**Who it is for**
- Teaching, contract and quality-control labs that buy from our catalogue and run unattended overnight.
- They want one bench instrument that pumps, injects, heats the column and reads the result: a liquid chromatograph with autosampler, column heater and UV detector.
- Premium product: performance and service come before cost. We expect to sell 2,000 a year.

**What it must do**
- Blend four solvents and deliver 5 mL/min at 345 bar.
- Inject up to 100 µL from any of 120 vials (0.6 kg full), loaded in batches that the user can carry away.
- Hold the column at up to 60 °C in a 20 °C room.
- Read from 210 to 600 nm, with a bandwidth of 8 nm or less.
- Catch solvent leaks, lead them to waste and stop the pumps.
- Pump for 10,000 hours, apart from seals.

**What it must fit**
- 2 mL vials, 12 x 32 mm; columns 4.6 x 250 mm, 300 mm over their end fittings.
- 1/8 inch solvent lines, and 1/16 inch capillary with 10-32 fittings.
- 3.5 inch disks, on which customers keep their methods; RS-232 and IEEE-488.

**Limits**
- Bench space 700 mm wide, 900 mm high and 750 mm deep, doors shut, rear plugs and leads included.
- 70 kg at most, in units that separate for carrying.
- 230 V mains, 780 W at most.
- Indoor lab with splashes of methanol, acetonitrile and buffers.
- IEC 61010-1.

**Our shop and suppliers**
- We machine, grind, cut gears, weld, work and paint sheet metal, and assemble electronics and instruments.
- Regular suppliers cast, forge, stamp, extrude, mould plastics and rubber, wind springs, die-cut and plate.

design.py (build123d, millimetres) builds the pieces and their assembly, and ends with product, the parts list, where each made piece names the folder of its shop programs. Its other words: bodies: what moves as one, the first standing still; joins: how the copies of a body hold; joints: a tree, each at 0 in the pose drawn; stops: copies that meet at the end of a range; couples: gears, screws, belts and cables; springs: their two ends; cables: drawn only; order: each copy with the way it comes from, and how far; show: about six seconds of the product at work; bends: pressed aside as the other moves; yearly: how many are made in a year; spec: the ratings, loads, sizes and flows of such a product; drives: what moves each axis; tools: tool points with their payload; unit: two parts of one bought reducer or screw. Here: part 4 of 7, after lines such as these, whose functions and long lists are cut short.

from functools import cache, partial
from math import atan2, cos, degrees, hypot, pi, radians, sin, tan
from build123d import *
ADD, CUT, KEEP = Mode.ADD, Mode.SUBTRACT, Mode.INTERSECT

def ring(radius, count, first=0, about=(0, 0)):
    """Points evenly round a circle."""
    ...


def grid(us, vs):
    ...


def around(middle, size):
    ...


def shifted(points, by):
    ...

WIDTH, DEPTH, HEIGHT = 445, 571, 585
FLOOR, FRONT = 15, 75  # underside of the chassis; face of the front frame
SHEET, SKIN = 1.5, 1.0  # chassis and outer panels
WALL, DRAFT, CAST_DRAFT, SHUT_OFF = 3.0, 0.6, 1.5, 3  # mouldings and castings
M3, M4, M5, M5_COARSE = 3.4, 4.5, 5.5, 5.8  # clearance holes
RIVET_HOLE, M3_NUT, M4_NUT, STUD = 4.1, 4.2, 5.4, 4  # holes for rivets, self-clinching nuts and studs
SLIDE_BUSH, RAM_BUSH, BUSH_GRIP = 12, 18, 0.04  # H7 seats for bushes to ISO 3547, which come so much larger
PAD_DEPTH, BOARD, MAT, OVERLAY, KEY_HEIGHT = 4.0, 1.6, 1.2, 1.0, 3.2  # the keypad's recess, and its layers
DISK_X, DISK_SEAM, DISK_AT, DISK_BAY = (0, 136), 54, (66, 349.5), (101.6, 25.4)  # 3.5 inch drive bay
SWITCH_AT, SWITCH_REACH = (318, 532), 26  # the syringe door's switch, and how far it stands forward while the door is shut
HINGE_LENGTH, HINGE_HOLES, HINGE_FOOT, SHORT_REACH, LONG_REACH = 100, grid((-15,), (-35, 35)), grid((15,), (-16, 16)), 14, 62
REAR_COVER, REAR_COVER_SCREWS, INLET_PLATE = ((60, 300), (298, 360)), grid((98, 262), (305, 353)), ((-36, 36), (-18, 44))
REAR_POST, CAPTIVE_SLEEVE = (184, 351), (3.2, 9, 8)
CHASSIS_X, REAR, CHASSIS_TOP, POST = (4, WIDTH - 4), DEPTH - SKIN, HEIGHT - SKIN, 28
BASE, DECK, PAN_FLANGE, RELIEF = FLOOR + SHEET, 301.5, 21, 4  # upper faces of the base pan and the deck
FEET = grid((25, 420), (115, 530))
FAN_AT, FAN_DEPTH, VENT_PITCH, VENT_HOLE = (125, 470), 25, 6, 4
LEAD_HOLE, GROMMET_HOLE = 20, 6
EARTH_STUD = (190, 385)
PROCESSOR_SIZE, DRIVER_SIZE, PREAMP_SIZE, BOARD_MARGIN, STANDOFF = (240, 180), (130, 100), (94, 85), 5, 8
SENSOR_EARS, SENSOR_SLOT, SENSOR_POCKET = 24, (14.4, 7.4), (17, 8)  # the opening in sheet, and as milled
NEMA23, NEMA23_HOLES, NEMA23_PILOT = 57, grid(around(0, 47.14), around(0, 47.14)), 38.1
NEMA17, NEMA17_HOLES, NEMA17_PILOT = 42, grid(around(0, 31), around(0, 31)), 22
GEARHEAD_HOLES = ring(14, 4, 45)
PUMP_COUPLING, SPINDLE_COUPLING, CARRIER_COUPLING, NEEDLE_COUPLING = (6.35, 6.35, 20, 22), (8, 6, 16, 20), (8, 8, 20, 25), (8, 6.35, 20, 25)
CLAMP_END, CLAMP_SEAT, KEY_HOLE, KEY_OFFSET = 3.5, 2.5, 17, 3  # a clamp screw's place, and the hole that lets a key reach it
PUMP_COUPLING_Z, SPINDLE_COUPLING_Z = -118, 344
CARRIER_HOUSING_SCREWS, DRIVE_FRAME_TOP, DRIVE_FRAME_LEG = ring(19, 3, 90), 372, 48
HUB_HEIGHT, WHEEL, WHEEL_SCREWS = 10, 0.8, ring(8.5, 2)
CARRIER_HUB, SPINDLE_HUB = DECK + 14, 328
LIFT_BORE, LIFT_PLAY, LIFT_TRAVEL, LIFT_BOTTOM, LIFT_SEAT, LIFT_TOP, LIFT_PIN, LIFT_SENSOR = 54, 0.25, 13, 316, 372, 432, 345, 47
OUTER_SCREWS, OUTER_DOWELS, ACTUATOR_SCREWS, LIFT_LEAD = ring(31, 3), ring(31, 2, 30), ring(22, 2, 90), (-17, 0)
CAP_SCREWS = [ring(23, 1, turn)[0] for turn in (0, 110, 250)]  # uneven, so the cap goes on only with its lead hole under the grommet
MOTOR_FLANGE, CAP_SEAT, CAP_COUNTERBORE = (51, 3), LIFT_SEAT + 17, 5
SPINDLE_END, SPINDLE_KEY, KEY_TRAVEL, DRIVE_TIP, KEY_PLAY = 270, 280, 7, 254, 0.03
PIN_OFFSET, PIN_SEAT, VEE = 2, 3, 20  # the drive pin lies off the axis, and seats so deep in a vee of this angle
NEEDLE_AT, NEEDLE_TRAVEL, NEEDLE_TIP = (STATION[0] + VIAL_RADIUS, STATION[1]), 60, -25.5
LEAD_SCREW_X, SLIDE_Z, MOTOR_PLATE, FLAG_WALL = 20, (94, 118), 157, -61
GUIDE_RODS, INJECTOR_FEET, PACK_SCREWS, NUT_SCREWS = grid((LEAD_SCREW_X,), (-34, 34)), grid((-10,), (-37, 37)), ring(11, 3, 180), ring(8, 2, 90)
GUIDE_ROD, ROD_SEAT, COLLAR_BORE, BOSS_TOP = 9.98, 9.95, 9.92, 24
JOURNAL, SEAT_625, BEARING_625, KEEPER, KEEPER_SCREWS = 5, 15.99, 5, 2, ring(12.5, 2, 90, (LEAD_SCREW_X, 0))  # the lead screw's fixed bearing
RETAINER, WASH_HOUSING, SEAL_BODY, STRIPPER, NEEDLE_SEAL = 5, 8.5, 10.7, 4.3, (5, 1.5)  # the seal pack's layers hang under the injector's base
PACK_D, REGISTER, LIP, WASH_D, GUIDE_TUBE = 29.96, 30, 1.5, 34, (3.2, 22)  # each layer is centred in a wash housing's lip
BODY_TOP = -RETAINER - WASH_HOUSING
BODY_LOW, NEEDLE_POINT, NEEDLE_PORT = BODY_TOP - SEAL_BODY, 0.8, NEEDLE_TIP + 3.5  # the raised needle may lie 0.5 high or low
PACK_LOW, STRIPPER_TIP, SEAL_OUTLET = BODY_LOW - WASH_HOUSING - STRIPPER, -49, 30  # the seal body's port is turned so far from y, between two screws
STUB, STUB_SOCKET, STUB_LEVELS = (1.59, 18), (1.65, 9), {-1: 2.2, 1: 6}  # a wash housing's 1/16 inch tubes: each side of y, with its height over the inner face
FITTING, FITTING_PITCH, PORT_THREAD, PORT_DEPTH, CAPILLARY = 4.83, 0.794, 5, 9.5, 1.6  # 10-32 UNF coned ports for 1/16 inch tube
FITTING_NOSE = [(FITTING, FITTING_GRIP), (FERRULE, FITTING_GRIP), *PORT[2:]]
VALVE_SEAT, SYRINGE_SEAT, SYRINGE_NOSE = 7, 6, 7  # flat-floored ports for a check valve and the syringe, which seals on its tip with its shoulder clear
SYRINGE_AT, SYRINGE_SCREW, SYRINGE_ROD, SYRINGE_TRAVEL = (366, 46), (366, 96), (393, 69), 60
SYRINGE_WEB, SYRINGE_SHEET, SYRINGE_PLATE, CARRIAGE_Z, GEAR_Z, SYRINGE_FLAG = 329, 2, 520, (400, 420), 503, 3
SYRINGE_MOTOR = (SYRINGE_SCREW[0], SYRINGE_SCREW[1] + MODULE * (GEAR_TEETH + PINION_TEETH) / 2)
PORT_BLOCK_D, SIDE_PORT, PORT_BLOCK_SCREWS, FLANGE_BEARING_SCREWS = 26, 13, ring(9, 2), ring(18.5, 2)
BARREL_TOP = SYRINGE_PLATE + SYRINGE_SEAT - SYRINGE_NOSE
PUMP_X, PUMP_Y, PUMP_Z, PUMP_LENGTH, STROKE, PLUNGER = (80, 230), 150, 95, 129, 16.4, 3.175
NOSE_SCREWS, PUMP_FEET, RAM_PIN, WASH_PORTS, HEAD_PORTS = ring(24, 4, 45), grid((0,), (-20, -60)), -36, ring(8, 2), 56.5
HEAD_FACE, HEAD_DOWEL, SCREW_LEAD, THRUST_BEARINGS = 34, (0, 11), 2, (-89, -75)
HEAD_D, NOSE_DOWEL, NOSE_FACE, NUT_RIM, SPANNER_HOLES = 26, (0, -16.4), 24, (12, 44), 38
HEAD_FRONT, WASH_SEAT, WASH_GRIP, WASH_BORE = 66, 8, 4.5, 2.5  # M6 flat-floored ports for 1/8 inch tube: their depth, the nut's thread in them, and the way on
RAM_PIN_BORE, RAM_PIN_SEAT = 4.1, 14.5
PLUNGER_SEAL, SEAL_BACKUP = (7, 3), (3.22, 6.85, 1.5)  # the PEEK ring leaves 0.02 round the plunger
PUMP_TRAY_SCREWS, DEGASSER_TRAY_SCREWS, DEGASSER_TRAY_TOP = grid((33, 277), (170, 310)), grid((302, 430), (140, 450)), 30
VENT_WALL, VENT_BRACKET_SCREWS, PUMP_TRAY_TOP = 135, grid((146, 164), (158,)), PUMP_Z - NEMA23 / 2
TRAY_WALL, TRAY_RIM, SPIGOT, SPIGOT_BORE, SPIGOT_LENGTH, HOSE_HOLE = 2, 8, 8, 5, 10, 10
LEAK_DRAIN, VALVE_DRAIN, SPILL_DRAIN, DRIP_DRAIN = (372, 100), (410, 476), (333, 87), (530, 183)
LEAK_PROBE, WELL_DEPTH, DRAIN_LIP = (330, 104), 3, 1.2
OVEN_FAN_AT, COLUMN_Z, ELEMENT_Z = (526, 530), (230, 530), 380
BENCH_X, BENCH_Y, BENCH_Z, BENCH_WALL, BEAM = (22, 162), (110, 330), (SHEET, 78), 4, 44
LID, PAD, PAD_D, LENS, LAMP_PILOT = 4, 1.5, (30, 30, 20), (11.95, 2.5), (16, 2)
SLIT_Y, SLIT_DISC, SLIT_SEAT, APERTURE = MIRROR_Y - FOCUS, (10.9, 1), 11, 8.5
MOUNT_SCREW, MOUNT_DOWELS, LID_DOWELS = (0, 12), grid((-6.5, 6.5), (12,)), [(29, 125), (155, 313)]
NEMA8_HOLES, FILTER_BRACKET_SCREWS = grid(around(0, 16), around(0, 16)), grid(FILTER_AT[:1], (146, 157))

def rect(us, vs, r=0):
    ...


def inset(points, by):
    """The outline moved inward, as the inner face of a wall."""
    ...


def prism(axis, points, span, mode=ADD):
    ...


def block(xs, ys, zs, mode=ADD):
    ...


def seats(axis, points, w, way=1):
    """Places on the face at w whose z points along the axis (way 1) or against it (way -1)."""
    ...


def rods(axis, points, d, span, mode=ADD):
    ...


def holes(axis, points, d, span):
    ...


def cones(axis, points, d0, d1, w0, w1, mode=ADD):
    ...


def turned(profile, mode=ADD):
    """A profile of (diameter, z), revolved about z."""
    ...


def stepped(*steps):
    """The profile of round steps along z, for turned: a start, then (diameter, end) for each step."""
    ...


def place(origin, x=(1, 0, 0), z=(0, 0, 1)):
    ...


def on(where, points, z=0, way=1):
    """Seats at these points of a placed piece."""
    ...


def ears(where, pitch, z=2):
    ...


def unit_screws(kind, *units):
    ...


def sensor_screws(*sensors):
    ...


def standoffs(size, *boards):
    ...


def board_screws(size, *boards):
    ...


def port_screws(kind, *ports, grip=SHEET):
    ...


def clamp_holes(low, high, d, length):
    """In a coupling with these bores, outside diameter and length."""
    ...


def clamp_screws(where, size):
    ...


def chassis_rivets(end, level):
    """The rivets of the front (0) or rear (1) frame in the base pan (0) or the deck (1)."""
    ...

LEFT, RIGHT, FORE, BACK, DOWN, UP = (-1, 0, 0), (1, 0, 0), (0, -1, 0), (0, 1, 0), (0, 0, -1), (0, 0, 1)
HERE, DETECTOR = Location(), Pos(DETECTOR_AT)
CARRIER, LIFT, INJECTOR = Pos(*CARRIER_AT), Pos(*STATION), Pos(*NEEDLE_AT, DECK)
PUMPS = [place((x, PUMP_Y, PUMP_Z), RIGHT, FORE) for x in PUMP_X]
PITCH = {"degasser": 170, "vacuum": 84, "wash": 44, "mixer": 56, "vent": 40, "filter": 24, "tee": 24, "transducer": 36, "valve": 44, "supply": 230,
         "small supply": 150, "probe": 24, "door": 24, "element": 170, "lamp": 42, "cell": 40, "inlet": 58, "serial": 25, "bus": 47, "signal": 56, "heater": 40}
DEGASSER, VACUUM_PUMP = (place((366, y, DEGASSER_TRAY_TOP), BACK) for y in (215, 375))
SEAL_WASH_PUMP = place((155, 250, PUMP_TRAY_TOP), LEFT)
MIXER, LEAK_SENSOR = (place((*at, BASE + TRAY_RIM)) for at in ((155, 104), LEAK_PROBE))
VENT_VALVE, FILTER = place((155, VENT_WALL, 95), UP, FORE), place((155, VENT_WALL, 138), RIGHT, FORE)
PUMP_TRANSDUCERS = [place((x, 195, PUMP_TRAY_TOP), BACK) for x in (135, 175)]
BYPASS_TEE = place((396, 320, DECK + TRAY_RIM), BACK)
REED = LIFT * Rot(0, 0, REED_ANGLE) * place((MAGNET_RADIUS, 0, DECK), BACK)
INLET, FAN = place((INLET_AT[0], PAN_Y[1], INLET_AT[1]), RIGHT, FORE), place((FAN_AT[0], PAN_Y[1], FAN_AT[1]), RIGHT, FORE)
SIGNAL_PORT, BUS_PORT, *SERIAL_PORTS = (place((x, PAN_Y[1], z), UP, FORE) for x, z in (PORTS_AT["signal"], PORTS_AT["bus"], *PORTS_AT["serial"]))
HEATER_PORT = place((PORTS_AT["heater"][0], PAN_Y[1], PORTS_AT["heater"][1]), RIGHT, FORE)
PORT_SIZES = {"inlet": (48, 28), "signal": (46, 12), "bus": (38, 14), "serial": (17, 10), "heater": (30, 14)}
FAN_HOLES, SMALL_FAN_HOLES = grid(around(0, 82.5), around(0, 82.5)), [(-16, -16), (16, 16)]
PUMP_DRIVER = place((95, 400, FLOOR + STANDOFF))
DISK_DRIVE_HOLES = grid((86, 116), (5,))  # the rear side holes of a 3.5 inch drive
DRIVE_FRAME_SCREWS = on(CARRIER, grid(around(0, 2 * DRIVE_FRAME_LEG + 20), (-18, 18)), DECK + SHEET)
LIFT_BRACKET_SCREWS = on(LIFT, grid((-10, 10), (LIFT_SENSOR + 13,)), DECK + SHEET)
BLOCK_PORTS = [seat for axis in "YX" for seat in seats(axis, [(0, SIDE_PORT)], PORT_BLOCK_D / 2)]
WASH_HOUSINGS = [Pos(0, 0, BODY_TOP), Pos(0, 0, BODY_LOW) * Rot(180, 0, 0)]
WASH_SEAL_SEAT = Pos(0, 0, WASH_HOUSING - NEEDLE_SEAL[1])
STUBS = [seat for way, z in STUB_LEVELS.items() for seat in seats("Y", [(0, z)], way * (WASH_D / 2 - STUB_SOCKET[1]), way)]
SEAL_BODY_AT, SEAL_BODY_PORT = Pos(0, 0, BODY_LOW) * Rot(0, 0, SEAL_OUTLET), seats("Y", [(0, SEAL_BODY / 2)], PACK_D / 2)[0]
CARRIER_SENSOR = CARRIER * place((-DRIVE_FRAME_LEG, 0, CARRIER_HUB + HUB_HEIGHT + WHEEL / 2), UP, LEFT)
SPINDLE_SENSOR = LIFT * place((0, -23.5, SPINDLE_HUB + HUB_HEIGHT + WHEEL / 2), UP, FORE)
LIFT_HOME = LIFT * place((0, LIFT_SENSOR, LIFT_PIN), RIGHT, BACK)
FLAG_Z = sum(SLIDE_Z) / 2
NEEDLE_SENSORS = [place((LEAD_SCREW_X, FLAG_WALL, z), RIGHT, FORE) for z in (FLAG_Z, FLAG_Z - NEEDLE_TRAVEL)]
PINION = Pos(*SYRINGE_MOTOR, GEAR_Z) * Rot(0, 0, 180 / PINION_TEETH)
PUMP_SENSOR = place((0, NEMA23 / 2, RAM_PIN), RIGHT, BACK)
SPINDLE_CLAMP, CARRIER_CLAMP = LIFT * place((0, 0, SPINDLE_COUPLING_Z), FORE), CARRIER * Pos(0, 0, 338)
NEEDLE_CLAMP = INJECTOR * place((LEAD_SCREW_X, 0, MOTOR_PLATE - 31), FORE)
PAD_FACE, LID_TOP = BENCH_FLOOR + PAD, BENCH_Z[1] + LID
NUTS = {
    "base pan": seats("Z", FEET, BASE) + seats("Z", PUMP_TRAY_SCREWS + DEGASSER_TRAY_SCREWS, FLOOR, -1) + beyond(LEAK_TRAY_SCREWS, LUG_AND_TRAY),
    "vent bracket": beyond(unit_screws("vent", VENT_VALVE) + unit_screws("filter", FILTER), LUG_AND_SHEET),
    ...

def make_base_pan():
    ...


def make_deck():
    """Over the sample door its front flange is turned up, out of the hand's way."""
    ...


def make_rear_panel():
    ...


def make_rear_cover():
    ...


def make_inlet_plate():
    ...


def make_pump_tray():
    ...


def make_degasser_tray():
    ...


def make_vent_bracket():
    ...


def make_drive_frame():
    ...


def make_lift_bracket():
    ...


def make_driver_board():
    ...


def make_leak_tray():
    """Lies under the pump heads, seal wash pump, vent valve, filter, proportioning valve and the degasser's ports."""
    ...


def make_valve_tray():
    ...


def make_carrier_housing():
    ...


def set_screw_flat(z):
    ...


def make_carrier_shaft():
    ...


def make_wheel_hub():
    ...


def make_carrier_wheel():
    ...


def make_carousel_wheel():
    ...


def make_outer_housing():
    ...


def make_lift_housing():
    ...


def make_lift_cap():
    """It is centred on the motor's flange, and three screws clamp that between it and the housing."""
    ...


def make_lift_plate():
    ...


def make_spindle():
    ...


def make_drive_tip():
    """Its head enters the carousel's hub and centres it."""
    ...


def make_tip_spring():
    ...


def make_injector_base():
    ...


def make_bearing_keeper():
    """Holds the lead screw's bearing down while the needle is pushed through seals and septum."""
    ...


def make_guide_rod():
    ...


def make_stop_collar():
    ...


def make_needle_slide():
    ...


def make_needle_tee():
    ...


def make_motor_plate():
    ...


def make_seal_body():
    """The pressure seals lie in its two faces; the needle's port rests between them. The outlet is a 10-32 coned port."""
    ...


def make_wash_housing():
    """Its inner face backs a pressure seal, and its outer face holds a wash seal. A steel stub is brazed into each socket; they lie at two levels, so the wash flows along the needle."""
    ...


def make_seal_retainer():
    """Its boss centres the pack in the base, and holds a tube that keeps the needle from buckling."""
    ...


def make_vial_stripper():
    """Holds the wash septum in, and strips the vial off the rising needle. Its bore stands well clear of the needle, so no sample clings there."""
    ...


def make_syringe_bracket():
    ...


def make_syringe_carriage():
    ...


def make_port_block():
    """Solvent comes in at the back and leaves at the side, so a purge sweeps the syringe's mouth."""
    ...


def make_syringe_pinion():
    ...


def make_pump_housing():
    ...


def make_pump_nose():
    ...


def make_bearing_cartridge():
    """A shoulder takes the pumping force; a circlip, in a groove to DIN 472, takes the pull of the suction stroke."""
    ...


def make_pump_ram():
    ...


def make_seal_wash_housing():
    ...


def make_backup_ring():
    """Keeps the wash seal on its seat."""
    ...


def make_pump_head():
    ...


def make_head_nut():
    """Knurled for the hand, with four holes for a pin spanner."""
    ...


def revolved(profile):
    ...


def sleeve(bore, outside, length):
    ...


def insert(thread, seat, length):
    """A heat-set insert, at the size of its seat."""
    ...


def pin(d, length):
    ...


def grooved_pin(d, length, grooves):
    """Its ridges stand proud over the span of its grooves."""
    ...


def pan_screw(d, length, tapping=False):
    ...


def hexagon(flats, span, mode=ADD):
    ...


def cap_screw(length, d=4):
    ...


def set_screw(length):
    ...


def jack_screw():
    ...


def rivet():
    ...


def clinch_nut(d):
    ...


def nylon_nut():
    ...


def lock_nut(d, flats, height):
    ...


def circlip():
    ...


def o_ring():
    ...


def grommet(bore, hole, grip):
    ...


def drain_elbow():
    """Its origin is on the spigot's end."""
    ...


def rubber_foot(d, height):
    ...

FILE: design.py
@cache
def hinge_frame_leaf(reach, side):
    """The fixed leaf with its pin; side is the way that its foot points."""
    half = HINGE_LENGTH / 2
    with BuildPart() as leaf:
        rods("Z", [(0, 0)], 3, (-half, half))
        for zs in ((-half, -25.2), (25.2, half)):
            rods("Z", [(0, 0)], 6, zs)
            block((-1, 1), (0, 3.2), zs)
        block((-1, 1), (3.2, reach), (-half, half))
        block(sorted((0, side * 22)), (reach - 3, reach), (-25, 25))
        holes("Y", [(side * out, along) for out, along in HINGE_FOOT], 3, (reach - 3, reach))
    return leaf.part


@cache
def hinge_door_leaf():
    """Two heels on its knuckle meet the fixed leaf when the door is shut and when it is open."""
    with BuildPart() as leaf:
        rods("Z", [(0, 0)], 6, (-25, 25))
        block((-3.2, 0), (-1, 1), (-25, 25))
        block((0, 4.2), (-3, -1), (-25, 25))
        block((-3, -1), (0, 4.2), (-25, 25))
        block((-22, -3.2), (-1, 1), around(0, HINGE_LENGTH))
        holes("Z", [(0, 0)], 3, (-25, 25))
        holes("Y", HINGE_HOLES, M5, (-1, 1))
    return leaf.part


def motor_room(d, length):
    turned(stepped(-3, (9, 8), (d + 0.6, length - 8), (9, length - 3)), CUT)


@cache
def nema23_stator(length):
    with BuildPart() as stator:
        prism("Z", rect(around(0, NEMA23), around(0, NEMA23), 5), (0, 5))
        turned(stepped(-1.6, (NEMA23_PILOT, 0), (56, 14), (55, length - 12), (56, length)))
        holes("Z", NEMA23_HOLES, 5, (0, 5))
        motor_room(30, length)
    return stator.part


def nema17_stator():
    with BuildPart() as stator:
        prism("Z", rect(around(0, NEMA17), around(0, NEMA17), 5), (0, 40))
        rods("Z", [(0, 0)], NEMA17_PILOT, (-2, 0))
        holes("Z", NEMA17_HOLES, 3, (0, 5))
        motor_room(24, 40)
    return stator.part


@cache
def rotor(d, length, shaft, reach, flat=0):
    with BuildPart() as part:
        turned(stepped(-reach, (shaft, 0), (8.95, 8.05), (d, length - 8.05), (8.95, length - 3.5)))
        if flat:
            block((-5, 5), (-6, 0.5 - shaft / 2), (-reach, flat - reach), CUT)
    return part.part


@cache
def geared_stepper():
    with BuildPart() as motor:
        turned(stepped(-2, (NEMA17_PILOT, 0), (36, 32)))
        prism("Z", rect(around(0, NEMA17), around(0, NEMA17), 5), (32, 70))
        holes("Z", GEARHEAD_HOLES, 3, (0, 6))
        turned(stepped(-2, (8.05, 10), (20.05, 16.05)), CUT)
    return motor.part


@cache
def gearhead_shaft(d, reach):
    with BuildPart() as shaft:
        turned(stepped(-reach, (d, -2), (8, 10.02), (20, 16)))
        block((-5, 5), (-6, 0.5 - d / 2), (-reach, -4), CUT)
    return shaft.part


def spindle_stepper():
    with BuildPart() as motor:
        turned(stepped(-2, (39.9, 0), MOTOR_FLANGE, (36, 22), (35, 40)))
        holes("Z", CAP_SCREWS, 2.9, (0, MOTOR_FLANGE[1]))
        turned(stepped(-2, (8.05, 10), (20.05, 16.05)), CUT)
    return motor.part


def linear_stepper():
    with BuildPart() as motor:
        turned(stepped(-3, (12, 0), (26, 30), (14, 50)))
        prism("Z", rect((-8, 8), (-26, 26), 6), (0, 2))
        holes("Z", ACTUATOR_SCREWS, M3, (0, 2))
        holes("Z", [(0, 0)], 6.05, (-3, 46))
    return motor.part


def actuator_rod():
    return revolved(stepped(-15, (4, -7), (6, 44)))


@cache
def coupling(low, high, d, length):
    """Each hub is slit along x, and a screw across the slit draws it shut."""
    with BuildPart() as part:
        turned(stepped(0, (d, 0.35 * length), (d - 3, 0.65 * length), (d, length)))
        turned(stepped(0, (low, length / 2), (high, length)), CUT)
        for zs in ((0, 0.35 * length), (0.65 * length, length)):
            block((0, d), around(0, 0.6), zs, CUT)
        for size, span in ((4.7, (CLAMP_SEAT, d)), (2.7, (0, CLAMP_SEAT)), (2.5, (-d, 0))):
            holes("Y", clamp_holes(low, high, d, length), size, span)
    return part.part


@cache
def ball_screw():
    return revolved(stepped(-106, (6.35, -95), (8, -75), (11, -72), (8, -12)))


@cache
def ball_nut():
    return revolved([(8.05, -64), (20, -64), (20, -42), (14, -42), (14, -35), (8.05, -35)])


def lead_screw(end, low, high, flat=None):
    """Turned down to a journal from end to low."""
    with BuildPart() as screw:
        turned(stepped(end, (JOURNAL, low), (8, high)))
        if flat:
            set_screw_flat(flat)
    return screw.part


@cache
def lead_nut():
    with BuildPart() as nut:
        turned([(8.05, -12), (10.4, -12), (10.4, 0), (22, 0), (22, 4), (8.05, 4)])
        holes("Z", NUT_SCREWS, M3, (0, 4))
    return nut.part


def flange_bearing():
    with BuildPart() as housing:
        prism("Z", [(-34, 0, 6), (0, -15, 12), (34, 0, 6), (0, 15, 12)], (0, 4))
        rods("Z", [(0, 0)], 26, (4, 10))
        holes("Z", FLANGE_BEARING_SCREWS, M4, (0, 4))
        turned(stepped(0, (12.05, 3), (17.05, 7.05), (12.05, 10)), CUT)
    return housing.part


def flange_bearing_ring():
    with BuildPart() as collar:
        turned([(8, 1), (12, 1), (12, 3.02), (17, 3.02), (17, 7), (12, 7), (12, 10.2), (15, 10.2), (15, 15), (8, 15)])
        holes("Y", [(0, 12.6)], 3, (-8, -3))
    return collar.part


@cache
def plunger():
    return revolved(stepped(-5, (5, 2), (7, 6), (PLUNGER, 40.5)))


@cache
def fitting():
    """Compression screw with a 5/16 inch hexagon, its ferrule swaged in the port's cone, and the tube's end in the pilot."""
    with BuildPart() as screw:
        turned([(1, 2), (FITTING, 2), *[(d, -depth) for d, depth in FITTING_NOSE], (1, -PORT_DEPTH)])
        hexagon(7.94, (2, 7))
        holes("Z", [(0, 0)], CAPILLARY, (0, 7))
    return screw.part


def needle():
    """With its compression screw and ferrule. Raised, its side port lies between the pressure seals and its point in the lower wash chamber; lowered, the point is 1 and the port 4.5 above the vial's floor."""
    top = SLIDE_Z[0]
    with BuildPart() as part:
        turned([(0, NEEDLE_TIP), (0.2, NEEDLE_TIP), (1, NEEDLE_TIP + NEEDLE_POINT), (1, top - 6), (FITTING, top - 6), *[(d, top + depth) for d, depth in FITTING_NOSE], (0, top + PORT_DEPTH)])
        hexagon(7.94, (top - 7, top - 2))
        holes("Z", [(0, 0)], 0.25, (NEEDLE_PORT - 0.2, top + PORT_DEPTH))
        holes("Y", [(0, NEEDLE_PORT)], 0.3, (0, 1))
    return part.part


def wash_septum():
    """Its slit shuts behind the needle's point, and so closes the lower wash chamber."""
    d, thickness = NEEDLE_SEAL
    with BuildPart() as septum:
        rods("Z", [(0, 0)], d, (0, thickness))
        block(around(0, 2.5), around(0, 0.1), (0, thickness), CUT)
    return septum.part


@cache
def wash_stub():
    d, length = STUB
    return revolved([(1, 0), (d, 0), (d, length - 3), (2, length - 3), (1.5, length), (1, length)])


@cache
def flangeless_nut():
    """Knurled for the fingers; it presses its ferrule, and the end of a 1/8 inch tube, on the flat floor of an M6 port."""
    return revolved([(WASH_BORE, -WASH_SEAT), (4.8, -WASH_SEAT), (4.8, -WASH_GRIP), (6, -WASH_GRIP), (6, 2), (9, 2), (9, 9), (3.2, 9), (3.2, 0), (WASH_BORE, 0)])


@cache
def ram_pin():
    """Its shoulder is screwed down on the floor of the ram's counterbore."""
    with BuildPart() as part:
        turned([(0, -4), (2.3, -4), (3, -3.6), (3, 0), (4, 0), (4, 11.7), (3.4, 12), (0, 12)])
        block(around(0, 0.6), (-2, 2), (10.8, 12), CUT)
    return part.part


@cache
def check_valve():
    with BuildPart() as valve:
        turned(stepped(-VALVE_SEAT, (6, -5), (8, 1), (10, 22)))
        hexagon(12, (3, 14))
        holes("Z", [(0, 0)], CAPILLARY, (-VALVE_SEAT, 22))
    return valve.part


def syringe_barrel():
    return revolved([(2.3, -88), (9, -88), (9, -80), (7.8, -80), (7.8, -10), (9, -10), (9, 0), (6, 0), (6, 5), (4.5, 5), (4.5, SYRINGE_NOSE), (1, SYRINGE_NOSE), (1, -12), (2.3, -12)])


def syringe_plunger():
    seat = CARRIAGE_Z[1] - BARREL_TOP
    return revolved(stepped(seat - 26, (3, seat), (8, seat + 4), (1.6, -17), (2.28, -12.5)))

@cache
def vial():
    """2 mL, 12 x 32, with its cap and pierced septum."""
    return revolved([(0, 0), (11.6, 0), (11.6, 22), (9, 25), (9, 27), (11, 27), (11, 33), (1.4, 33), (1.4, 32), (6, 32), (6, 25), (9.8, 21.5), (9.8, 1), (0, 1)])


@cache
def slot_sensor():
    with BuildPart() as sensor:
        block((-15, 15), (-3.2, 3.2), (0, 3))
        for xs in ((-6.7, -2.5), (2.5, 6.7)):
            block(xs, (-3.2, 3.2), (-8, 0))
        holes("Z", ring(SENSOR_EARS / 2, 2), M3, (0, 3))
    return sensor.part


def lugs(kind, width=10, hole=M3):
    prism("Z", rect(around(0, PITCH[kind] + 9), around(0, width), 2), (0, 2))
    holes("Z", ring(PITCH[kind] / 2, 2), hole, (0, 2))


@cache
def boxed(kind, length, width, height):
    with BuildPart() as unit:
        lugs(kind, min(width, 30))
        prism("Z", rect(around(0, length), around(0, width), 2), (0, height))
    return unit.part


@cache
def canned(kind, *steps):
    """A round unit on two lugs: (diameter, end) for each step."""
    with BuildPart() as unit:
        lugs(kind)
        turned(stepped(0, *steps))
    return unit.part


def door_switch():
    """Its plunger is drawn as the shut door holds it."""
    with BuildPart() as unit:
        add(boxed("door", 14, 10, SWITCH_REACH - 2))
        rods("Z", [(0, 0)], 5, (SWITCH_REACH - 2, SWITCH_REACH))
    return unit.part


def degasser():
    with BuildPart() as unit:
        lugs("degasser", 30)
        prism("Z", rect((-75, 75), (-42, 42), 8), (0, 72))
        rods("X", grid((-30, -10, 10, 30), (22, 52)), 10, (-101, -75))
    return unit.part


def vacuum_pump():
    with BuildPart() as unit:
        lugs("vacuum", 30)
        block((-35, -2), (-22, 22), (0, 56))
        rods("X", [(0, 22)], 38, (-2, 35))
    return unit.part


def proportioning_valve():
    with BuildPart() as unit:
        lugs("mixer", 20)
        prism("Z", rect((-21, 21), (-19, 19), 2), (0, 18))
        rods("Z", grid((-10, 10), (-9.5, 9.5)), 17, (18, 42))
    return unit.part


@cache
def probe(reach):
    """A sensor in a flanged barrel that reaches so far under its lugs."""
    with BuildPart() as unit:
        lugs("probe")
        turned(stepped(-reach, (7, 0), (10, 8)))
    return unit.part


C14_MOUTH, C14_PINS = [(-21, -10), (2, -10), (2, 4), (-3, 10), (-16, 10), (-21, 4)], [(-16.5, -2), (-9.5, 2), (-2.5, -2)]  # IEC 60320


@cache
def cord_connector():
    """An angled C13 connector with the cord's strain relief."""
    with BuildPart() as connector:
        prism("Z", inset(C14_MOUTH, -0.02), (-5, 11))
        prism("Z", rect((-24, 5), (-12, 12), 4), (-26, -5))
        cones("X", [(0, -17)], 14, 10, 5, 35)
        for x, y in C14_PINS:
            block(around(x, 2.4), around(y, 4.4), (-3, 11), CUT)
    return connector.part


def heater_plug():
    length, width = PORT_SIZES["heater"]
    with BuildPart() as plug:
        block(around(0, length - 3.96), around(0, width - 4.96), (-5, -1))
        prism("Z", rect(around(0, length), around(0, width + 2), 3), (-30, -5))
        cones("Z", [(0, 0)], 13, 9, -30, -45)
    return plug.part


def cable_gland():
    with BuildPart() as gland:
        turned([(7, -8), (16, -8), (16, 0), (15.2, 0), (15.2, 5.5), (21.2, 5.5), (21.2, 19), (15.2, 25), (7, 25)])
        hexagon(19, (0, 3.5))
        holes("Z", [(0, 0)], 7, (0, 3.5))
    return gland.part


@cache
def panel_port(kind, depth):
    """A connector behind the panel, with tapped lugs, whose mouth stands in the window."""
    size = PORT_SIZES[kind]
    with BuildPart() as port:
        lugs(kind, size[1] + 3, 3)
        block(around(0, size[0] - 0.4), around(0, size[1] - 0.4), (-5, depth))
        if kind == "inlet":  # IEC 60320 C14 beside the fuse drawer
            prism("Z", C14_MOUTH, (-5, 12), CUT)
            for x, y in C14_PINS:
                block(around(x, 2), around(y, 4), (-2, 12))
            block((6, 21), (-11, 11), (-6.5, -5))
        else:
            block(around(0, size[0] - 4), around(0, size[1] - 5), (-5, -1), CUT)
    return port.part


@cache
def fan(size, depth, points, hole):
    with BuildPart() as unit:
        prism("Z", rect(around(0, size), around(0, size), 4), (0, depth))
        holes("Z", [(0, 0)], size - 4, (0, depth))
        holes("Z", points, hole, (0, depth))
        rods("Z", [(0, 0)], 0.38 * size, (1, depth))
        with Locations((0, 0, depth / 2)), PolarLocations(0.33 * size, 7), Locations(Rot(50, 0, 0)):
            Box(0.31 * size, 0.8 * depth, 1)
    return unit.part


@cache
def rocker(length, width):
    with BuildPart() as switch:
        block(around(0, length), around(0, width), (-18, 0))
        prism("Z", rect(around(0, length + 3), around(0, width + 4), 1), (0, 2))
        prism("Y", [(3 - length / 2, 2), (length / 2 - 3, 2), (length / 2 - 3, 6), (0, 3.2), (3 - length / 2, 3)], around(0, width - 3))
    return switch.part


def disk_drive():
    with BuildPart() as drive:
        block(around(0, DISK_BAY[0]), (0, 145), (0, DISK_BAY[1]))
        block((-46, 46), (0, 95), (15, 19), CUT)
        block((-20, 20), (0, 4), (9, 22), CUT)
        block((24, 38), (-2, 0), (4, 9))
        for way in (-1, 1):
            holes("X", DISK_DRIVE_HOLES, 3, (way * DISK_BAY[0] / 2, way * (DISK_BAY[0] / 2 - 6)))
    return drive.part


def display(screen, rim):
    """Its origin lies on the floor of the keypad's recess; the glass stands up to the overlay."""
    with BuildPart() as module:
        prism("Z", inset(rect(*screen, 1), -0.3), (-WALL, BOARD + MAT))
        block((screen[0][0] - rim, screen[0][1] + rim), screen[1], (-WALL - 6, -WALL))
    return module.part


def column():
    """4.6 x 250 with its end fittings."""
    length = COLUMN_Z[1] - COLUMN_Z[0]
    with BuildPart() as tube:
        turned(stepped(0, (6, 10), (8, length - 10), (6, length)))
        for zs in ((10, 30), (length - 30, length - 10)):
            hexagon(14, zs)
        holes("Z", [(0, 0)], 1.6, (0, length))
    return tube.part


@cache
def column_clip():
    with BuildPart() as clip:
        block((-5.5, 5.5), (-6.5, -1), (-6, 6))
        block((-0.3, 0.3), (-17, -6), (-6, 6))
        rods("Z", [(0, -21)], 9, (-6, 6))
        block((-5, 5), (-6, 0), (-6, 6), CUT)
        holes("Z", [(0, -21)], 8, (-6, 6))
        block((-3.7, 3.7), (-26, -21), (-6, 6), CUT)
    return clip.part


@cache
def optic(kind):
    """Mirror or beam splitter in its mount, which has two dowel holes beside its screw; it faces against y."""
    centre = BEAM - PAD_FACE
    with BuildPart() as mount:
        block((-10, 10), (0, 17), (0, 3))
        block((-10, 10), (0, 5), (0, centre))
        rods("Y", [(0, centre)], 36 if kind == "mirror" else 22, (-4 if kind == "mirror" else 0, 5))
        if kind == "mirror":
            rods("Y", ring(13, 2, 0, (0, centre)), 5, (5, 12))
        else:
            block(around(0, 10), (0, 5), around(centre, 8), CUT)
        holes("Z", [MOUNT_SCREW], M3, (0, 3))
        holes("Z", MOUNT_DOWELS, 3.02, (0, 3))
    return mount.part


@cache
def slit():
    """It is set upright against the lamp's image, and bonded in its seat."""
    d, thickness = SLIT_DISC
    with BuildPart() as disc:
        rods("Z", [(0, 0)], d, (0, thickness))
        block(around(0, 1.5), around(0, 8), (0, thickness), CUT)
    return disc.part


def piloted(kind, *steps):
    """Lamp or flow cell, with a pilot that centres it on the beam."""
    with BuildPart() as unit:
        add(canned(kind, *steps))
        turned(rect((12, LAMP_PILOT[0] - 0.04), (0.2 - LAMP_PILOT[1], 0)))
    return unit.part


def spring_pin(length):
    """A grooved pin with a neck for a spring's hook, 3 from its end."""
    return revolved(stepped(0, (3.04, 4), (3, length - 3.4), (2, length - 2.6), (3, length)))


def nema8_stator():
    with BuildPart() as stator:
        prism("Z", rect(around(0, 20), around(0, 20), 1.5), (0, 30))
        rods("Z", [(0, 0)], 15, (-1.5, 0))
        holes("Z", NEMA8_HOLES, 2, (0, 4))
        motor_room(12, 30)
    return stator.part


def grating():
    with BuildPart() as glass:
        block((-12.5, 12.5), (-6, 0), (-12.5, 12.5))
    return glass.part


# ---------------------------------------------------------------- assembly

if __name__ == "__main__":
    assembly = Compound(children=[
        # Base and solvent system
        HERE * make_base_pan(),  # Base pan-1
        *[at * clinch_nut(3) for at in NUTS["base pan"]],  # Clinch nut
        *[at * sleeve(3, 4.2, STANDOFF) for at in standoffs(DRIVER_SIZE, PUMP_DRIVER)],  # Pump board standoff
        *[at * rubber_foot(36, FLOOR) for at in seats("Z", FEET, FLOOR)],  # Foot
        *[at * pan_screw(3, 8) for at in seats("Z", FEET, FLOOR - 4, -1)],  # Foot screw
        PUMP_DRIVER * make_driver_board(),  # Driver board-1
        *[at * pan_screw(3, 6) for at in board_screws(DRIVER_SIZE, PUMP_DRIVER)],  # Driver board screw
        HERE * make_leak_tray(),  # Leak tray-1
        Pos(*LEAK_DRAIN, BASE - SPIGOT_LENGTH) * drain_elbow(),  # Drain elbow-1
        LEAK_SENSOR * probe(TRAY_RIM - TRAY_WALL + WELL_DEPTH - 1),  # Leak sensor-1
        *[at * pan_screw(3, 14) for at in unit_screws("probe", LEAK_SENSOR)],  # Leak sensor screw
        MIXER * proportioning_valve(),  # Proportioning valve-1
        *[at * pan_screw(3, 14) for at in unit_screws("mixer", MIXER)],  # Proportioning valve screw, thread lock
        HERE * make_vent_bracket(),  # Vent bracket-1
        *[at * clinch_nut(3) for at in NUTS["vent bracket"]],  # Clinch nut
        VENT_VALVE * canned("vent", (28, 20), (14, 26), (22, 36)),  # Vent valve-1
        *[at * pan_screw(3, 6) for at in unit_screws("vent", VENT_VALVE)],  # Vent valve screw
        FILTER * canned("filter", (13, 26), (8, 32)),  # In-line filter-1
        *[at * pan_screw(3, 6) for at in unit_screws("filter", FILTER)],  # In-line filter screw
        *[at * pan_screw(3, 6) for at in seats("Z", VENT_BRACKET_SCREWS, PUMP_TRAY_TOP + SHEET)],  # Chassis screw
        HERE * make_pump_tray(),  # Pump tray-1
        *[at * clinch_nut(3) for at in NUTS["pump tray"]],  # Clinch nut
        *[pump * make_pump_housing() for pump in PUMPS],  # Pump housing
        *[pump * make_bearing_cartridge() for pump in PUMPS],  # Bearing cartridge
        *[pump * Pos(0, 0, THRUST_BEARINGS[0]) * sleeve(13.1, 22, 7) for pump in PUMPS],  # Thrust bearing outer ring
        *[pump * Pos(0, 0, THRUST_BEARINGS[0]) * sleeve(8, 12.5, 7) for pump in PUMPS],  # Thrust bearing inner ring
        *[pump * Pos(0, 0, THRUST_BEARINGS[0] + 7) * sleeve(13.1, 22, 7) for pump in PUMPS],  # Thrust bearing outer ring
        *[pump * Pos(0, 0, THRUST_BEARINGS[0] + 7) * sleeve(8, 12.5, 7) for pump in PUMPS],  # Thrust bearing inner ring
        *[pump * Pos(0, 0, THRUST_BEARINGS[1]) * circlip() for pump in PUMPS],  # Circlip
        *[pump * make_pump_ram() for pump in PUMPS],  # Pump ram
        *[pump * ball_nut() for pump in PUMPS],  # Ball nut
        *[pump * ball_screw() for pump in PUMPS],  # Ball screw
        *[pump * plunger() for pump in PUMPS],  # Plunger
        *[pump * Pos(0, 0, -93) * lock_nut(8, 13, 4) for pump in PUMPS],  # Ball screw lock nut, thread lock
        *[pump * place((0, 0, -PUMP_LENGTH), RIGHT, DOWN) * nema23_stator(76) for pump in PUMPS],  # Pump motor
        *[pump * place((0, 0, -PUMP_LENGTH), RIGHT, DOWN) * rotor(30, 76, 6.35, 21) for pump in PUMPS],  # Pump rotor
        *[pump * Pos(0, 0, PUMP_COUPLING_Z) * coupling(*PUMP_COUPLING) for pump in PUMPS],  # Pump coupling
        *[at * cap_screw(8, 2.5) for pump in PUMPS for at in clamp_screws(pump * Pos(0, 0, PUMP_COUPLING_Z), PUMP_COUPLING)],  # Clamp screw
        *[pump * at * cap_screw(12) for pump in PUMPS for at in seats("Z", NEMA23_HOLES, -PUMP_LENGTH - 5, -1)],  # Pump motor screw, thread lock
        *[pump * at * ram_pin() for pump in PUMPS for at in seats("Y", [(0, RAM_PIN)], RAM_PIN_SEAT)],  # Ram guide pin
        *[pump * PUMP_SENSOR * slot_sensor() for pump in PUMPS],  # Pump home switch
        *[pump * at * pan_screw(3, 6) for pump in PUMPS for at in sensor_screws(PUMP_SENSOR)],  # Home switch screw
        *[pump * make_pump_nose() for pump in PUMPS],  # Pump nose
        *[pump * Pos(0, 0, -3.5) * sleeve(16.02, RAM_BUSH + BUSH_GRIP, 20) for pump in PUMPS],  # Ram bush
        *[pump * Pos(*NOSE_DOWEL, NOSE_FACE - 7) * pin(2.5, 20) for pump in PUMPS],  # Nose dowel
        *[pump * at * cap_screw(12) for pump in PUMPS for at in seats("Z", NOSE_SCREWS, 6)],  # Pump nose screw
        *[pump * make_seal_wash_housing() for pump in PUMPS],  # Seal wash housing
        *[pump * Pos(0, 0, 24) * sleeve(PLUNGER, 22, 3) for pump in PUMPS],  # Wash seal
        *[pump * make_backup_ring() for pump in PUMPS],  # Backup ring
        *[pump * at * o_ring() for pump in PUMPS for at in seats("Z", WASH_PORTS, HEAD_FACE - 0.6)],  # Face seal
        *[pump * Pos(*HEAD_DOWEL, HEAD_FACE - 3.5) * pin(2.5, 6) for pump in PUMPS],  # Head dowel
        *[pump * make_pump_head() for pump in PUMPS],  # Pump head
        *[pump * Pos(0, 0, HEAD_FACE + SEAL_BACKUP[2]) * sleeve(PLUNGER, *PLUNGER_SEAL) for pump in PUMPS],  # Plunger seal
        *[pump * Pos(0, 0, HEAD_FACE) * sleeve(*SEAL_BACKUP) for pump in PUMPS],  # Seal backup ring
        *[pump * make_head_nut() for pump in PUMPS],  # Head nut
        *[pump * at * check_valve() for pump in PUMPS for at in seats("Y", [(0, HEAD_PORTS)], -HEAD_D / 2, -1)],  # Check valve
        *[pump * at * fitting() for pump in PUMPS for at in seats("Y", [(0, HEAD_PORTS)], HEAD_D / 2)],  # Head fitting
        *[pump * at * flangeless_nut() for pump in PUMPS for at in seats("Z", WASH_PORTS, HEAD_FRONT)],  # Wash fitting
        *[pump * at * cap_screw(10) for pump in PUMPS for at in seats("Y", PUMP_FEET, -NEMA23 / 2 - SHEET, -1)],  # Pump foot screw, thread lock
        *[at * canned("transducer", (22, 18), (19, 48)) for at in PUMP_TRANSDUCERS],  # Pump transducer
        *[at * pan_screw(3, 6) for at in unit_screws("transducer", *PUMP_TRANSDUCERS)],  # Pump transducer screw, thread lock
        *[at * pan_screw(3, 6) for at in seats("Z", PUMP_TRAY_SCREWS, BASE + SHEET)],  # Pump tray screw, thread lock
        HERE * make_degasser_tray(),  # Degasser tray-1
        *[at * clinch_nut(3) for at in NUTS["degasser tray"]],  # Clinch nut
        DEGASSER * degasser(),  # Degasser-1
        *[at * pan_screw(3, 6) for at in unit_screws("degasser", DEGASSER)],  # Degasser screw
        VACUUM_PUMP * vacuum_pump(),  # Vacuum pump-1
        *[at * pan_screw(3, 6) for at in unit_screws("vacuum", VACUUM_PUMP)],  # Vacuum pump screw, thread lock
        SEAL_WASH_PUMP * canned("wash", (30, 16), (25, 52)),  # Seal wash pump-1
        *[at * pan_screw(3, 6) for at in unit_screws("wash", SEAL_WASH_PUMP)],  # Seal wash pump screw, thread lock
        *[at * pan_screw(3, 6) for at in seats("Z", DEGASSER_TRAY_SCREWS, BASE + SHEET)],  # Degasser tray screw, thread lock
        # Rear panel
        HERE * make_rear_panel(),  # Rear panel-1
        *[at * clinch_nut(3) for at in NUTS["rear panel"]],  # Clinch nut
        INLET * panel_port("inlet", 40),  # Mains inlet-1
        *[at * pan_screw(3, 6) for at in port_screws("inlet", INLET, grip=SHEET + SKIN)],  # Mains inlet screw
        SIGNAL_PORT * panel_port("signal", 10),  # Signal terminals-1
        *[at * pan_screw(3, 6) for at in port_screws("signal", SIGNAL_PORT)],  # Signal terminals screw
        BUS_PORT * panel_port("bus", 10),  # Bus socket-1
        *[at * jack_screw() for at in port_screws("bus", BUS_PORT)],  # Bus socket screw
        *[at * panel_port("serial", 10) for at in SERIAL_PORTS],  # Serial socket
        *[at * jack_screw() for at in port_screws("serial", *SERIAL_PORTS)],  # Serial socket screw
        HEATER_PORT * panel_port("heater", 10),  # Heater socket-1
        *[at * pan_screw(3, 6) for at in port_screws("heater", HEATER_PORT)],  # Rear panel screw
        INLET * Pos(0, 0, -SHEET - SKIN) * make_inlet_plate(),  # Inlet plate-1
        HERE * make_rear_cover(),  # Rear cover-1
        *[at * sleeve(3, 4.2, 12) for at in seats("Y", [REAR_POST], REAR)],  # Rear cover post
        *[at * pan_screw(3, 6) for at in seats("Y", REAR_COVER_SCREWS, DEPTH)],  # Rear panel screw
        FAN * fan(92, FAN_DEPTH, tuple(FAN_HOLES), 4.4),  # Fan-1
        *[at * pan_screw(4, 35) for at in on(FAN, FAN_HOLES, -SHEET, -1)],  # Fan screw
        *[at * nylon_nut() for at in on(FAN, FAN_HOLES, FAN_DEPTH)],  # Fan nut
        *[at * revolved(stepped(0, (STUD, 12))) for at in seats("Y", [EARTH_STUD], REAR, -1)],  # Earth stud
        *[at * sleeve(M4, 12, 0.8) for at in seats("Y", [EARTH_STUD], REAR - SHEET, -1)],  # Earth lug
        *[at * nylon_nut() for at in seats("Y", [EARTH_STUD], REAR - SHEET - 0.8, -1)],  # Earth nut
        *[at * rivet() for at in chassis_rivets(1, 0)],  # Rear base rivet
        # Deck with the sample handler
        HERE * make_deck(),  # Deck-1
        *[at * clinch_nut(3) for at in NUTS["deck"]],  # Clinch nut
        *[at * clinch_nut(4) for at in seats("Z", shifted(INJECTOR_FEET, NEEDLE_AT), DECK - SHEET, -1)],  # Injector nut
        LIFT * make_outer_housing(),  # Outer housing-1
        *[LIFT * at * pin(3, 8) for at in seats("Z", OUTER_DOWELS, DECK - SHEET)],  # Dowel
        LIFT * make_lift_housing(),  # Lift housing-1
        *[at * insert(3, 4, 3) for at in ears(SPINDLE_SENSOR, SENSOR_EARS, 0)],  # Switch insert
        LIFT * Pos(0, 0, SPINDLE_HUB - 10) * sleeve(11.1, 16, 5),  # Spindle bearing outer ring-1
        LIFT * Pos(0, 0, SPINDLE_HUB - 10) * sleeve(8, 10.6, 5),  # Spindle bearing inner ring-1
        LIFT * Pos(0, 0, SPINDLE_HUB - 5) * sleeve(11.1, 16, 5),  # Spindle bearing outer ring-2
        LIFT * Pos(0, 0, SPINDLE_HUB - 5) * sleeve(8, 10.6, 5),  # Spindle bearing inner ring-2
        LIFT * make_spindle(),  # Spindle-1
        LIFT * Pos(0, 0, SPINDLE_END + 22) * make_tip_spring(),  # Tip spring-1
        LIFT * make_drive_tip(),  # Drive tip-1
        *[LIFT * at * pin(2.5, 8) for at in seats("Y", [(0, SPINDLE_KEY)], -5.5)],  # Tip key
        *[LIFT * at * pin(3, 16) for at in seats("X", [(PIN_OFFSET, DRIVE_TIP + 4)], -8)],  # Drive pin
        LIFT * Pos(0, 0, SPINDLE_HUB) * make_wheel_hub(),  # Wheel hub-1
        LIFT * Pos(0, 0, SPINDLE_HUB + HUB_HEIGHT) * make_carousel_wheel(),  # Carousel wheel-1
        *[LIFT * at * pan_screw(3, 6) for at in seats("Z", WHEEL_SCREWS, SPINDLE_HUB + HUB_HEIGHT + WHEEL)],  # Wheel screw, thread lock
        *[LIFT * at * set_screw(6) for at in seats("Y", [(0, SPINDLE_HUB + 6)], -9.5, -1)],  # Hub set screw, thread lock
        LIFT * Pos(0, 0, LIFT_SEAT) * spindle_stepper(),  # Spindle motor-1
        LIFT * Pos(0, 0, LIFT_SEAT) * gearhead_shaft(6, 17),  # Spindle motor shaft-1
        SPINDLE_CLAMP * coupling(*SPINDLE_COUPLING),  # Spindle coupling-1
        *[at * cap_screw(6, 2.5) for at in clamp_screws(SPINDLE_CLAMP, SPINDLE_COUPLING)],  # Spindle clamp screw
        LIFT * make_lift_cap(),  # Lift cap-1
        *[LIFT * at * cap_screw(25, 2.5) for at in seats("Z", CAP_SCREWS, CAP_SEAT)],  # Lift cap screw
        LIFT * Pos(0, 0, LIFT_TOP) * make_lift_plate(),  # Lift plate-1
        LIFT * Pos(*LIFT_LEAD, LIFT_TOP) * grommet(4, GROMMET_HOLE, 3),  # Lift grommet-1
        *[LIFT * at * pan_screw(3, 8) for at in seats("Z", OUTER_SCREWS, LIFT_TOP + 3)],  # Lift plate screw
        LIFT * Pos(0, 0, LIFT_TOP + 3) * linear_stepper(),  # Lift motor-1
        LIFT * Pos(0, 0, LIFT_TOP + 3) * actuator_rod(),  # Lift motor rod-1
        *[LIFT * at * pan_screw(3, 6) for at in seats("Z", ACTUATOR_SCREWS, LIFT_TOP + 5)],  # Lift motor screw, thread lock
        *[LIFT * at * grooved_pin(4, 24, (0.5, 6)) for at in seats("Y", [(0, LIFT_PIN)], 20.5)],  # Lift guide pin
        SPINDLE_SENSOR * slot_sensor(),  # Carousel home switch-1
        *[at * pan_screw(3, 6) for at in sensor_screws(SPINDLE_SENSOR)],  # Home switch screw
        *[LIFT * at * pan_screw(3, 8) for at in seats("Z", OUTER_SCREWS, DECK - SHEET, -1)],  # Outer housing screw
        HERE * make_lift_bracket(),  # Lift bracket-1
        *[at * clinch_nut(3) for at in NUTS["lift bracket"]],  # Clinch nut
        *[at * pan_screw(3, 6) for at in LIFT_BRACKET_SCREWS],  # Lift bracket screw
        LIFT_HOME * slot_sensor(),  # Lift home switch-1
        *[at * pan_screw(3, 6) for at in sensor_screws(LIFT_HOME)],  # Home switch screw
        CARRIER * Pos(0, 0, DECK) * make_carrier_housing(),  # Carrier housing-1
        CARRIER * Pos(0, 0, DECK) * sleeve(13.1, 22, 7),  # Carrier bearing outer ring-1
        CARRIER * Pos(0, 0, DECK) * sleeve(8, 12.5, 7),  # Carrier bearing inner ring-1
        CARRIER * Pos(0, 0, DECK + 7) * sleeve(13.1, 22, 7),  # Carrier bearing outer ring-2
        CARRIER * Pos(0, 0, DECK + 7) * sleeve(8, 12.5, 7),  # Carrier bearing inner ring-2
        CARRIER * make_carrier_shaft(),  # Carrier shaft-1
        *[CARRIER * at * pan_screw(3, 8) for at in seats("Z", CARRIER_HOUSING_SCREWS, DECK + 4)],  # Carrier housing screw
        CARRIER * Pos(0, 0, CARRIER_HUB) * make_wheel_hub(),  # Wheel hub-2
        CARRIER * Pos(0, 0, CARRIER_HUB + HUB_HEIGHT) * make_carrier_wheel(),  # Carrier wheel-1
        *[CARRIER * at * pan_screw(3, 6) for at in seats("Z", WHEEL_SCREWS, CARRIER_HUB + HUB_HEIGHT + WHEEL)],  # Wheel screw, thread lock
        *[CARRIER * at * set_screw(6) for at in seats("Y", [(0, CARRIER_HUB + 6)], -9.5, -1)],  # Hub set screw, thread lock
        HERE * make_drive_frame(),  # Drive frame-1
        *[at * clinch_nut(3) for at in NUTS["drive frame"]],  # Clinch nut
        CARRIER * Pos(0, 0, DRIVE_FRAME_TOP) * geared_stepper(),  # Carrier motor-1
        CARRIER * Pos(0, 0, DRIVE_FRAME_TOP) * gearhead_shaft(8, 20),  # Carrier motor shaft-1
        *[CARRIER * at * pan_screw(3, 6) for at in seats("Z", GEARHEAD_HOLES, DRIVE_FRAME_TOP - SHEET, -1)],  # Carrier motor screw, thread lock
        CARRIER_CLAMP * coupling(*CARRIER_COUPLING),  # Carrier coupling-1
        *[at * cap_screw(8, 2.5) for at in clamp_screws(CARRIER_CLAMP, CARRIER_COUPLING)],  # Clamp screw
        *[at * pan_screw(3, 6) for at in DRIVE_FRAME_SCREWS],  # Drive frame screw
        CARRIER_SENSOR * slot_sensor(),  # Carrier home switch-1
        *[at * pan_screw(3, 6) for at in sensor_screws(CARRIER_SENSOR)],  # Home switch screw
        REED * probe(46),  # Reed switch-1
        *[at * pan_screw(3, 6) for at in unit_screws("probe", REED)],  # Reed switch screw
        # Injector
        INJECTOR * make_injector_base(),  # Injector base-1
        *[INJECTOR * at * make_guide_rod() for at in seats("Z", GUIDE_RODS, 1)],  # Guide rod
        *[INJECTOR * at * make_stop_collar() for at in seats("Z", GUIDE_RODS, BOSS_TOP)],  # Stop collar
        INJECTOR * Pos(LEAD_SCREW_X, 0, BOSS_TOP - BEARING_625) * sleeve(9.1, 16, BEARING_625),  # Screw bearing outer ring-1
        INJECTOR * Pos(LEAD_SCREW_X, 0, BOSS_TOP - BEARING_625) * sleeve(JOURNAL, 8.5, BEARING_625),  # Screw bearing inner ring-1
        INJECTOR * make_bearing_keeper(),  # Bearing keeper-1
        *[INJECTOR * at * pan_screw(3, 8) for at in seats("Z", KEEPER_SCREWS, BOSS_TOP + KEEPER)],  # Bearing keeper screw
        INJECTOR * Pos(LEAD_SCREW_X, 0, BOSS_TOP - BEARING_625 - 2.5) * lock_nut(JOURNAL, 8, 2.5),  # Journal nut, thread lock-1
        INJECTOR * Pos(0, 0, SLIDE_Z[0]) * make_needle_slide(),  # Needle slide-1
        *[INJECTOR * at * sleeve(10.02, SLIDE_BUSH + BUSH_GRIP, 20) for at in seats("Z", GUIDE_RODS, SLIDE_Z[0] + 2)],  # Slide bush
        INJECTOR * Pos(0, 0, SLIDE_Z[0]) * make_needle_tee(),  # Needle tee-1
        *[INJECTOR * at * pin(3, 16) for at in seats("Y", [(LEAD_SCREW_X, FLAG_Z)], -41, -1)],  # Needle flag
        INJECTOR * Pos(LEAD_SCREW_X, 0, SLIDE_Z[1]) * lead_nut(),  # Needle nut-1
        INJECTOR * Pos(LEAD_SCREW_X, 0) * lead_screw(BOSS_TOP - 10, BOSS_TOP, MOTOR_PLATE - 19),  # Needle lead screw-1
        *[INJECTOR * at * pan_screw(3, 10) for at in seats("Z", shifted(NUT_SCREWS, (LEAD_SCREW_X, 0)), SLIDE_Z[1] + 4)],  # Needle nut screw
        INJECTOR * needle(),  # Needle-1
        INJECTOR * Pos(0, 0, SLIDE_Z[1] + 3) * fitting(),  # Loop fitting-1
        INJECTOR * make_motor_plate(),  # Motor plate-1
        *[INJECTOR * at * clinch_nut(4) for at in seats("Z", shifted(NEMA23_HOLES, (LEAD_SCREW_X, 0)), MOTOR_PLATE, -1)],  # Needle motor nut
        INJECTOR * Pos(LEAD_SCREW_X, 0, MOTOR_PLATE + 3) * nema23_stator(56),  # Needle motor-1
        INJECTOR * Pos(LEAD_SCREW_X, 0, MOTOR_PLATE + 3) * rotor(30, 56, 6.35, 20),  # Needle rotor-1
        *[INJECTOR * at * cap_screw(10) for at in seats("Z", shifted(NEMA23_HOLES, (LEAD_SCREW_X, 0)), MOTOR_PLATE + 8)],  # Needle motor screw, thread lock
        NEEDLE_CLAMP * coupling(*NEEDLE_COUPLING),  # Needle coupling-1
        *[at * cap_screw(8, 2.5) for at in clamp_screws(NEEDLE_CLAMP, NEEDLE_COUPLING)],  # Clamp screw
        *[INJECTOR * at * cap_screw(10) for at in seats("Z", GUIDE_RODS, MOTOR_PLATE + 3)],  # Guide rod screw
        *[INJECTOR * at * slot_sensor() for at in NEEDLE_SENSORS],  # Needle home switch
        *[INJECTOR * at * pan_screw(3, 6) for at in sensor_screws(*NEEDLE_SENSORS)],  # Home switch screw
        INJECTOR * Pos(0, 0, -RETAINER) * make_seal_retainer(),  # Seal retainer-1
        INJECTOR * sleeve(1.1, *GUIDE_TUBE),  # Needle guide-1
        *[INJECTOR * at * make_wash_housing() for at in WASH_HOUSINGS],  # Wash housing
        *[INJECTOR * housing * at * wash_stub() for housing in WASH_HOUSINGS for at in STUBS],  # Wash stub
        INJECTOR * SEAL_BODY_AT * make_seal_body(),  # Seal body-1
        INJECTOR * SEAL_BODY_AT * SEAL_BODY_PORT * fitting(),  # Port fitting-1
        *[INJECTOR * at * sleeve(1, *NEEDLE_SEAL) for at in [WASH_HOUSINGS[0] * WASH_SEAL_SEAT, Pos(0, 0, BODY_TOP) * Rot(180, 0, 0), Pos(0, 0, BODY_LOW)]],  # Needle seal
        INJECTOR * WASH_HOUSINGS[1] * WASH_SEAL_SEAT * wash_septum(),  # Wash septum-1
        INJECTOR * Pos(0, 0, PACK_LOW + STRIPPER) * Rot(180, 0, 0) * make_vial_stripper(),  # Vial stripper-1
        *[INJECTOR * at * pan_screw(4, 45) for at in seats("Z", PACK_SCREWS, PACK_LOW, -1)],  # Seal pack screw

        *[INJECTOR * at * cap_screw(12) for at in seats("Z", INJECTOR_FEET, 8)],  # Injector screw
        HERE * make_valve_tray(),  # Valve tray-1
        BYPASS_TEE * canned("tee", (13, 18), (8, 24)),  # Bypass tee-1
        *[at * pan_screw(3, 14) for at in unit_screws("tee", BYPASS_TEE)],  # Bypass tee screw
        # Syringe drive
        HERE * make_syringe_bracket(),  # Syringe bracket-1
        *[at * clinch_nut(3) for at in NUTS["syringe bracket"]],  # Clinch nut
        *[at * clinch_nut(4) for at in seats("Z", shifted(FLANGE_BEARING_SCREWS, SYRINGE_SCREW), SYRINGE_PLATE - SYRINGE_SHEET, -1)],  # Flange bearing nut
        Pos(*SYRINGE_MOTOR, SYRINGE_PLATE) * nema17_stator(),  # Syringe motor-1
        PINION * Pos(0, 0, SYRINGE_PLATE - GEAR_Z) * rotor(24, 40, 5, 24, 16),  # Syringe rotor-1
        *[at * pan_screw(3, 6) for at in seats("Z", shifted(NEMA17_HOLES, SYRINGE_MOTOR), SYRINGE_PLATE - SYRINGE_SHEET, -1)],  # Syringe motor screw, thread lock
        PINION * make_syringe_pinion(),  # Syringe pinion-1
        *[at * set_screw(5) for at in [PINION * seat for seat in seats("Y", [(0, -4)], -7, -1)]],  # Pinion set screw, thread lock
        Pos(*SYRINGE_SCREW, SYRINGE_PLATE) * flange_bearing(),  # Flange bearing-1
        Pos(*SYRINGE_SCREW, SYRINGE_PLATE) * flange_bearing_ring(),  # Flange bearing ring-1
        *[at * cap_screw(10) for at in seats("Z", shifted(FLANGE_BEARING_SCREWS, SYRINGE_SCREW), SYRINGE_PLATE + 4)],  # Flange bearing screw
        Pos(*SYRINGE_AT, SYRINGE_PLATE) * make_port_block(),  # Port block-1
        Pos(*SYRINGE_AT, BARREL_TOP) * syringe_barrel(),  # Syringe barrel-1
        Pos(*SYRINGE_AT, BARREL_TOP) * syringe_plunger(),  # Syringe plunger-1
        *[Pos(*SYRINGE_AT, SYRINGE_PLATE) * at * fitting() for at in BLOCK_PORTS],  # Port fitting
        *[at * pan_screw(3, 6) for at in seats("Z", shifted(PORT_BLOCK_SCREWS, SYRINGE_AT), SYRINGE_PLATE - SYRINGE_SHEET, -1)],  # Port block screw
        Pos(*SYRINGE_SCREW, CARRIAGE_Z[0]) * make_syringe_carriage(),  # Syringe carriage-1
        *[at * grooved_pin(3, 28, (14.5, 27.5)) for at in seats("X", [(SYRINGE_SCREW[1] + SYRINGE_FLAG, sum(CARRIAGE_Z) / 2)], SYRINGE_WEB + 3)],  # Syringe flag
        Pos(*SYRINGE_SCREW, CARRIAGE_Z[1]) * lead_nut(),  # Syringe nut-1
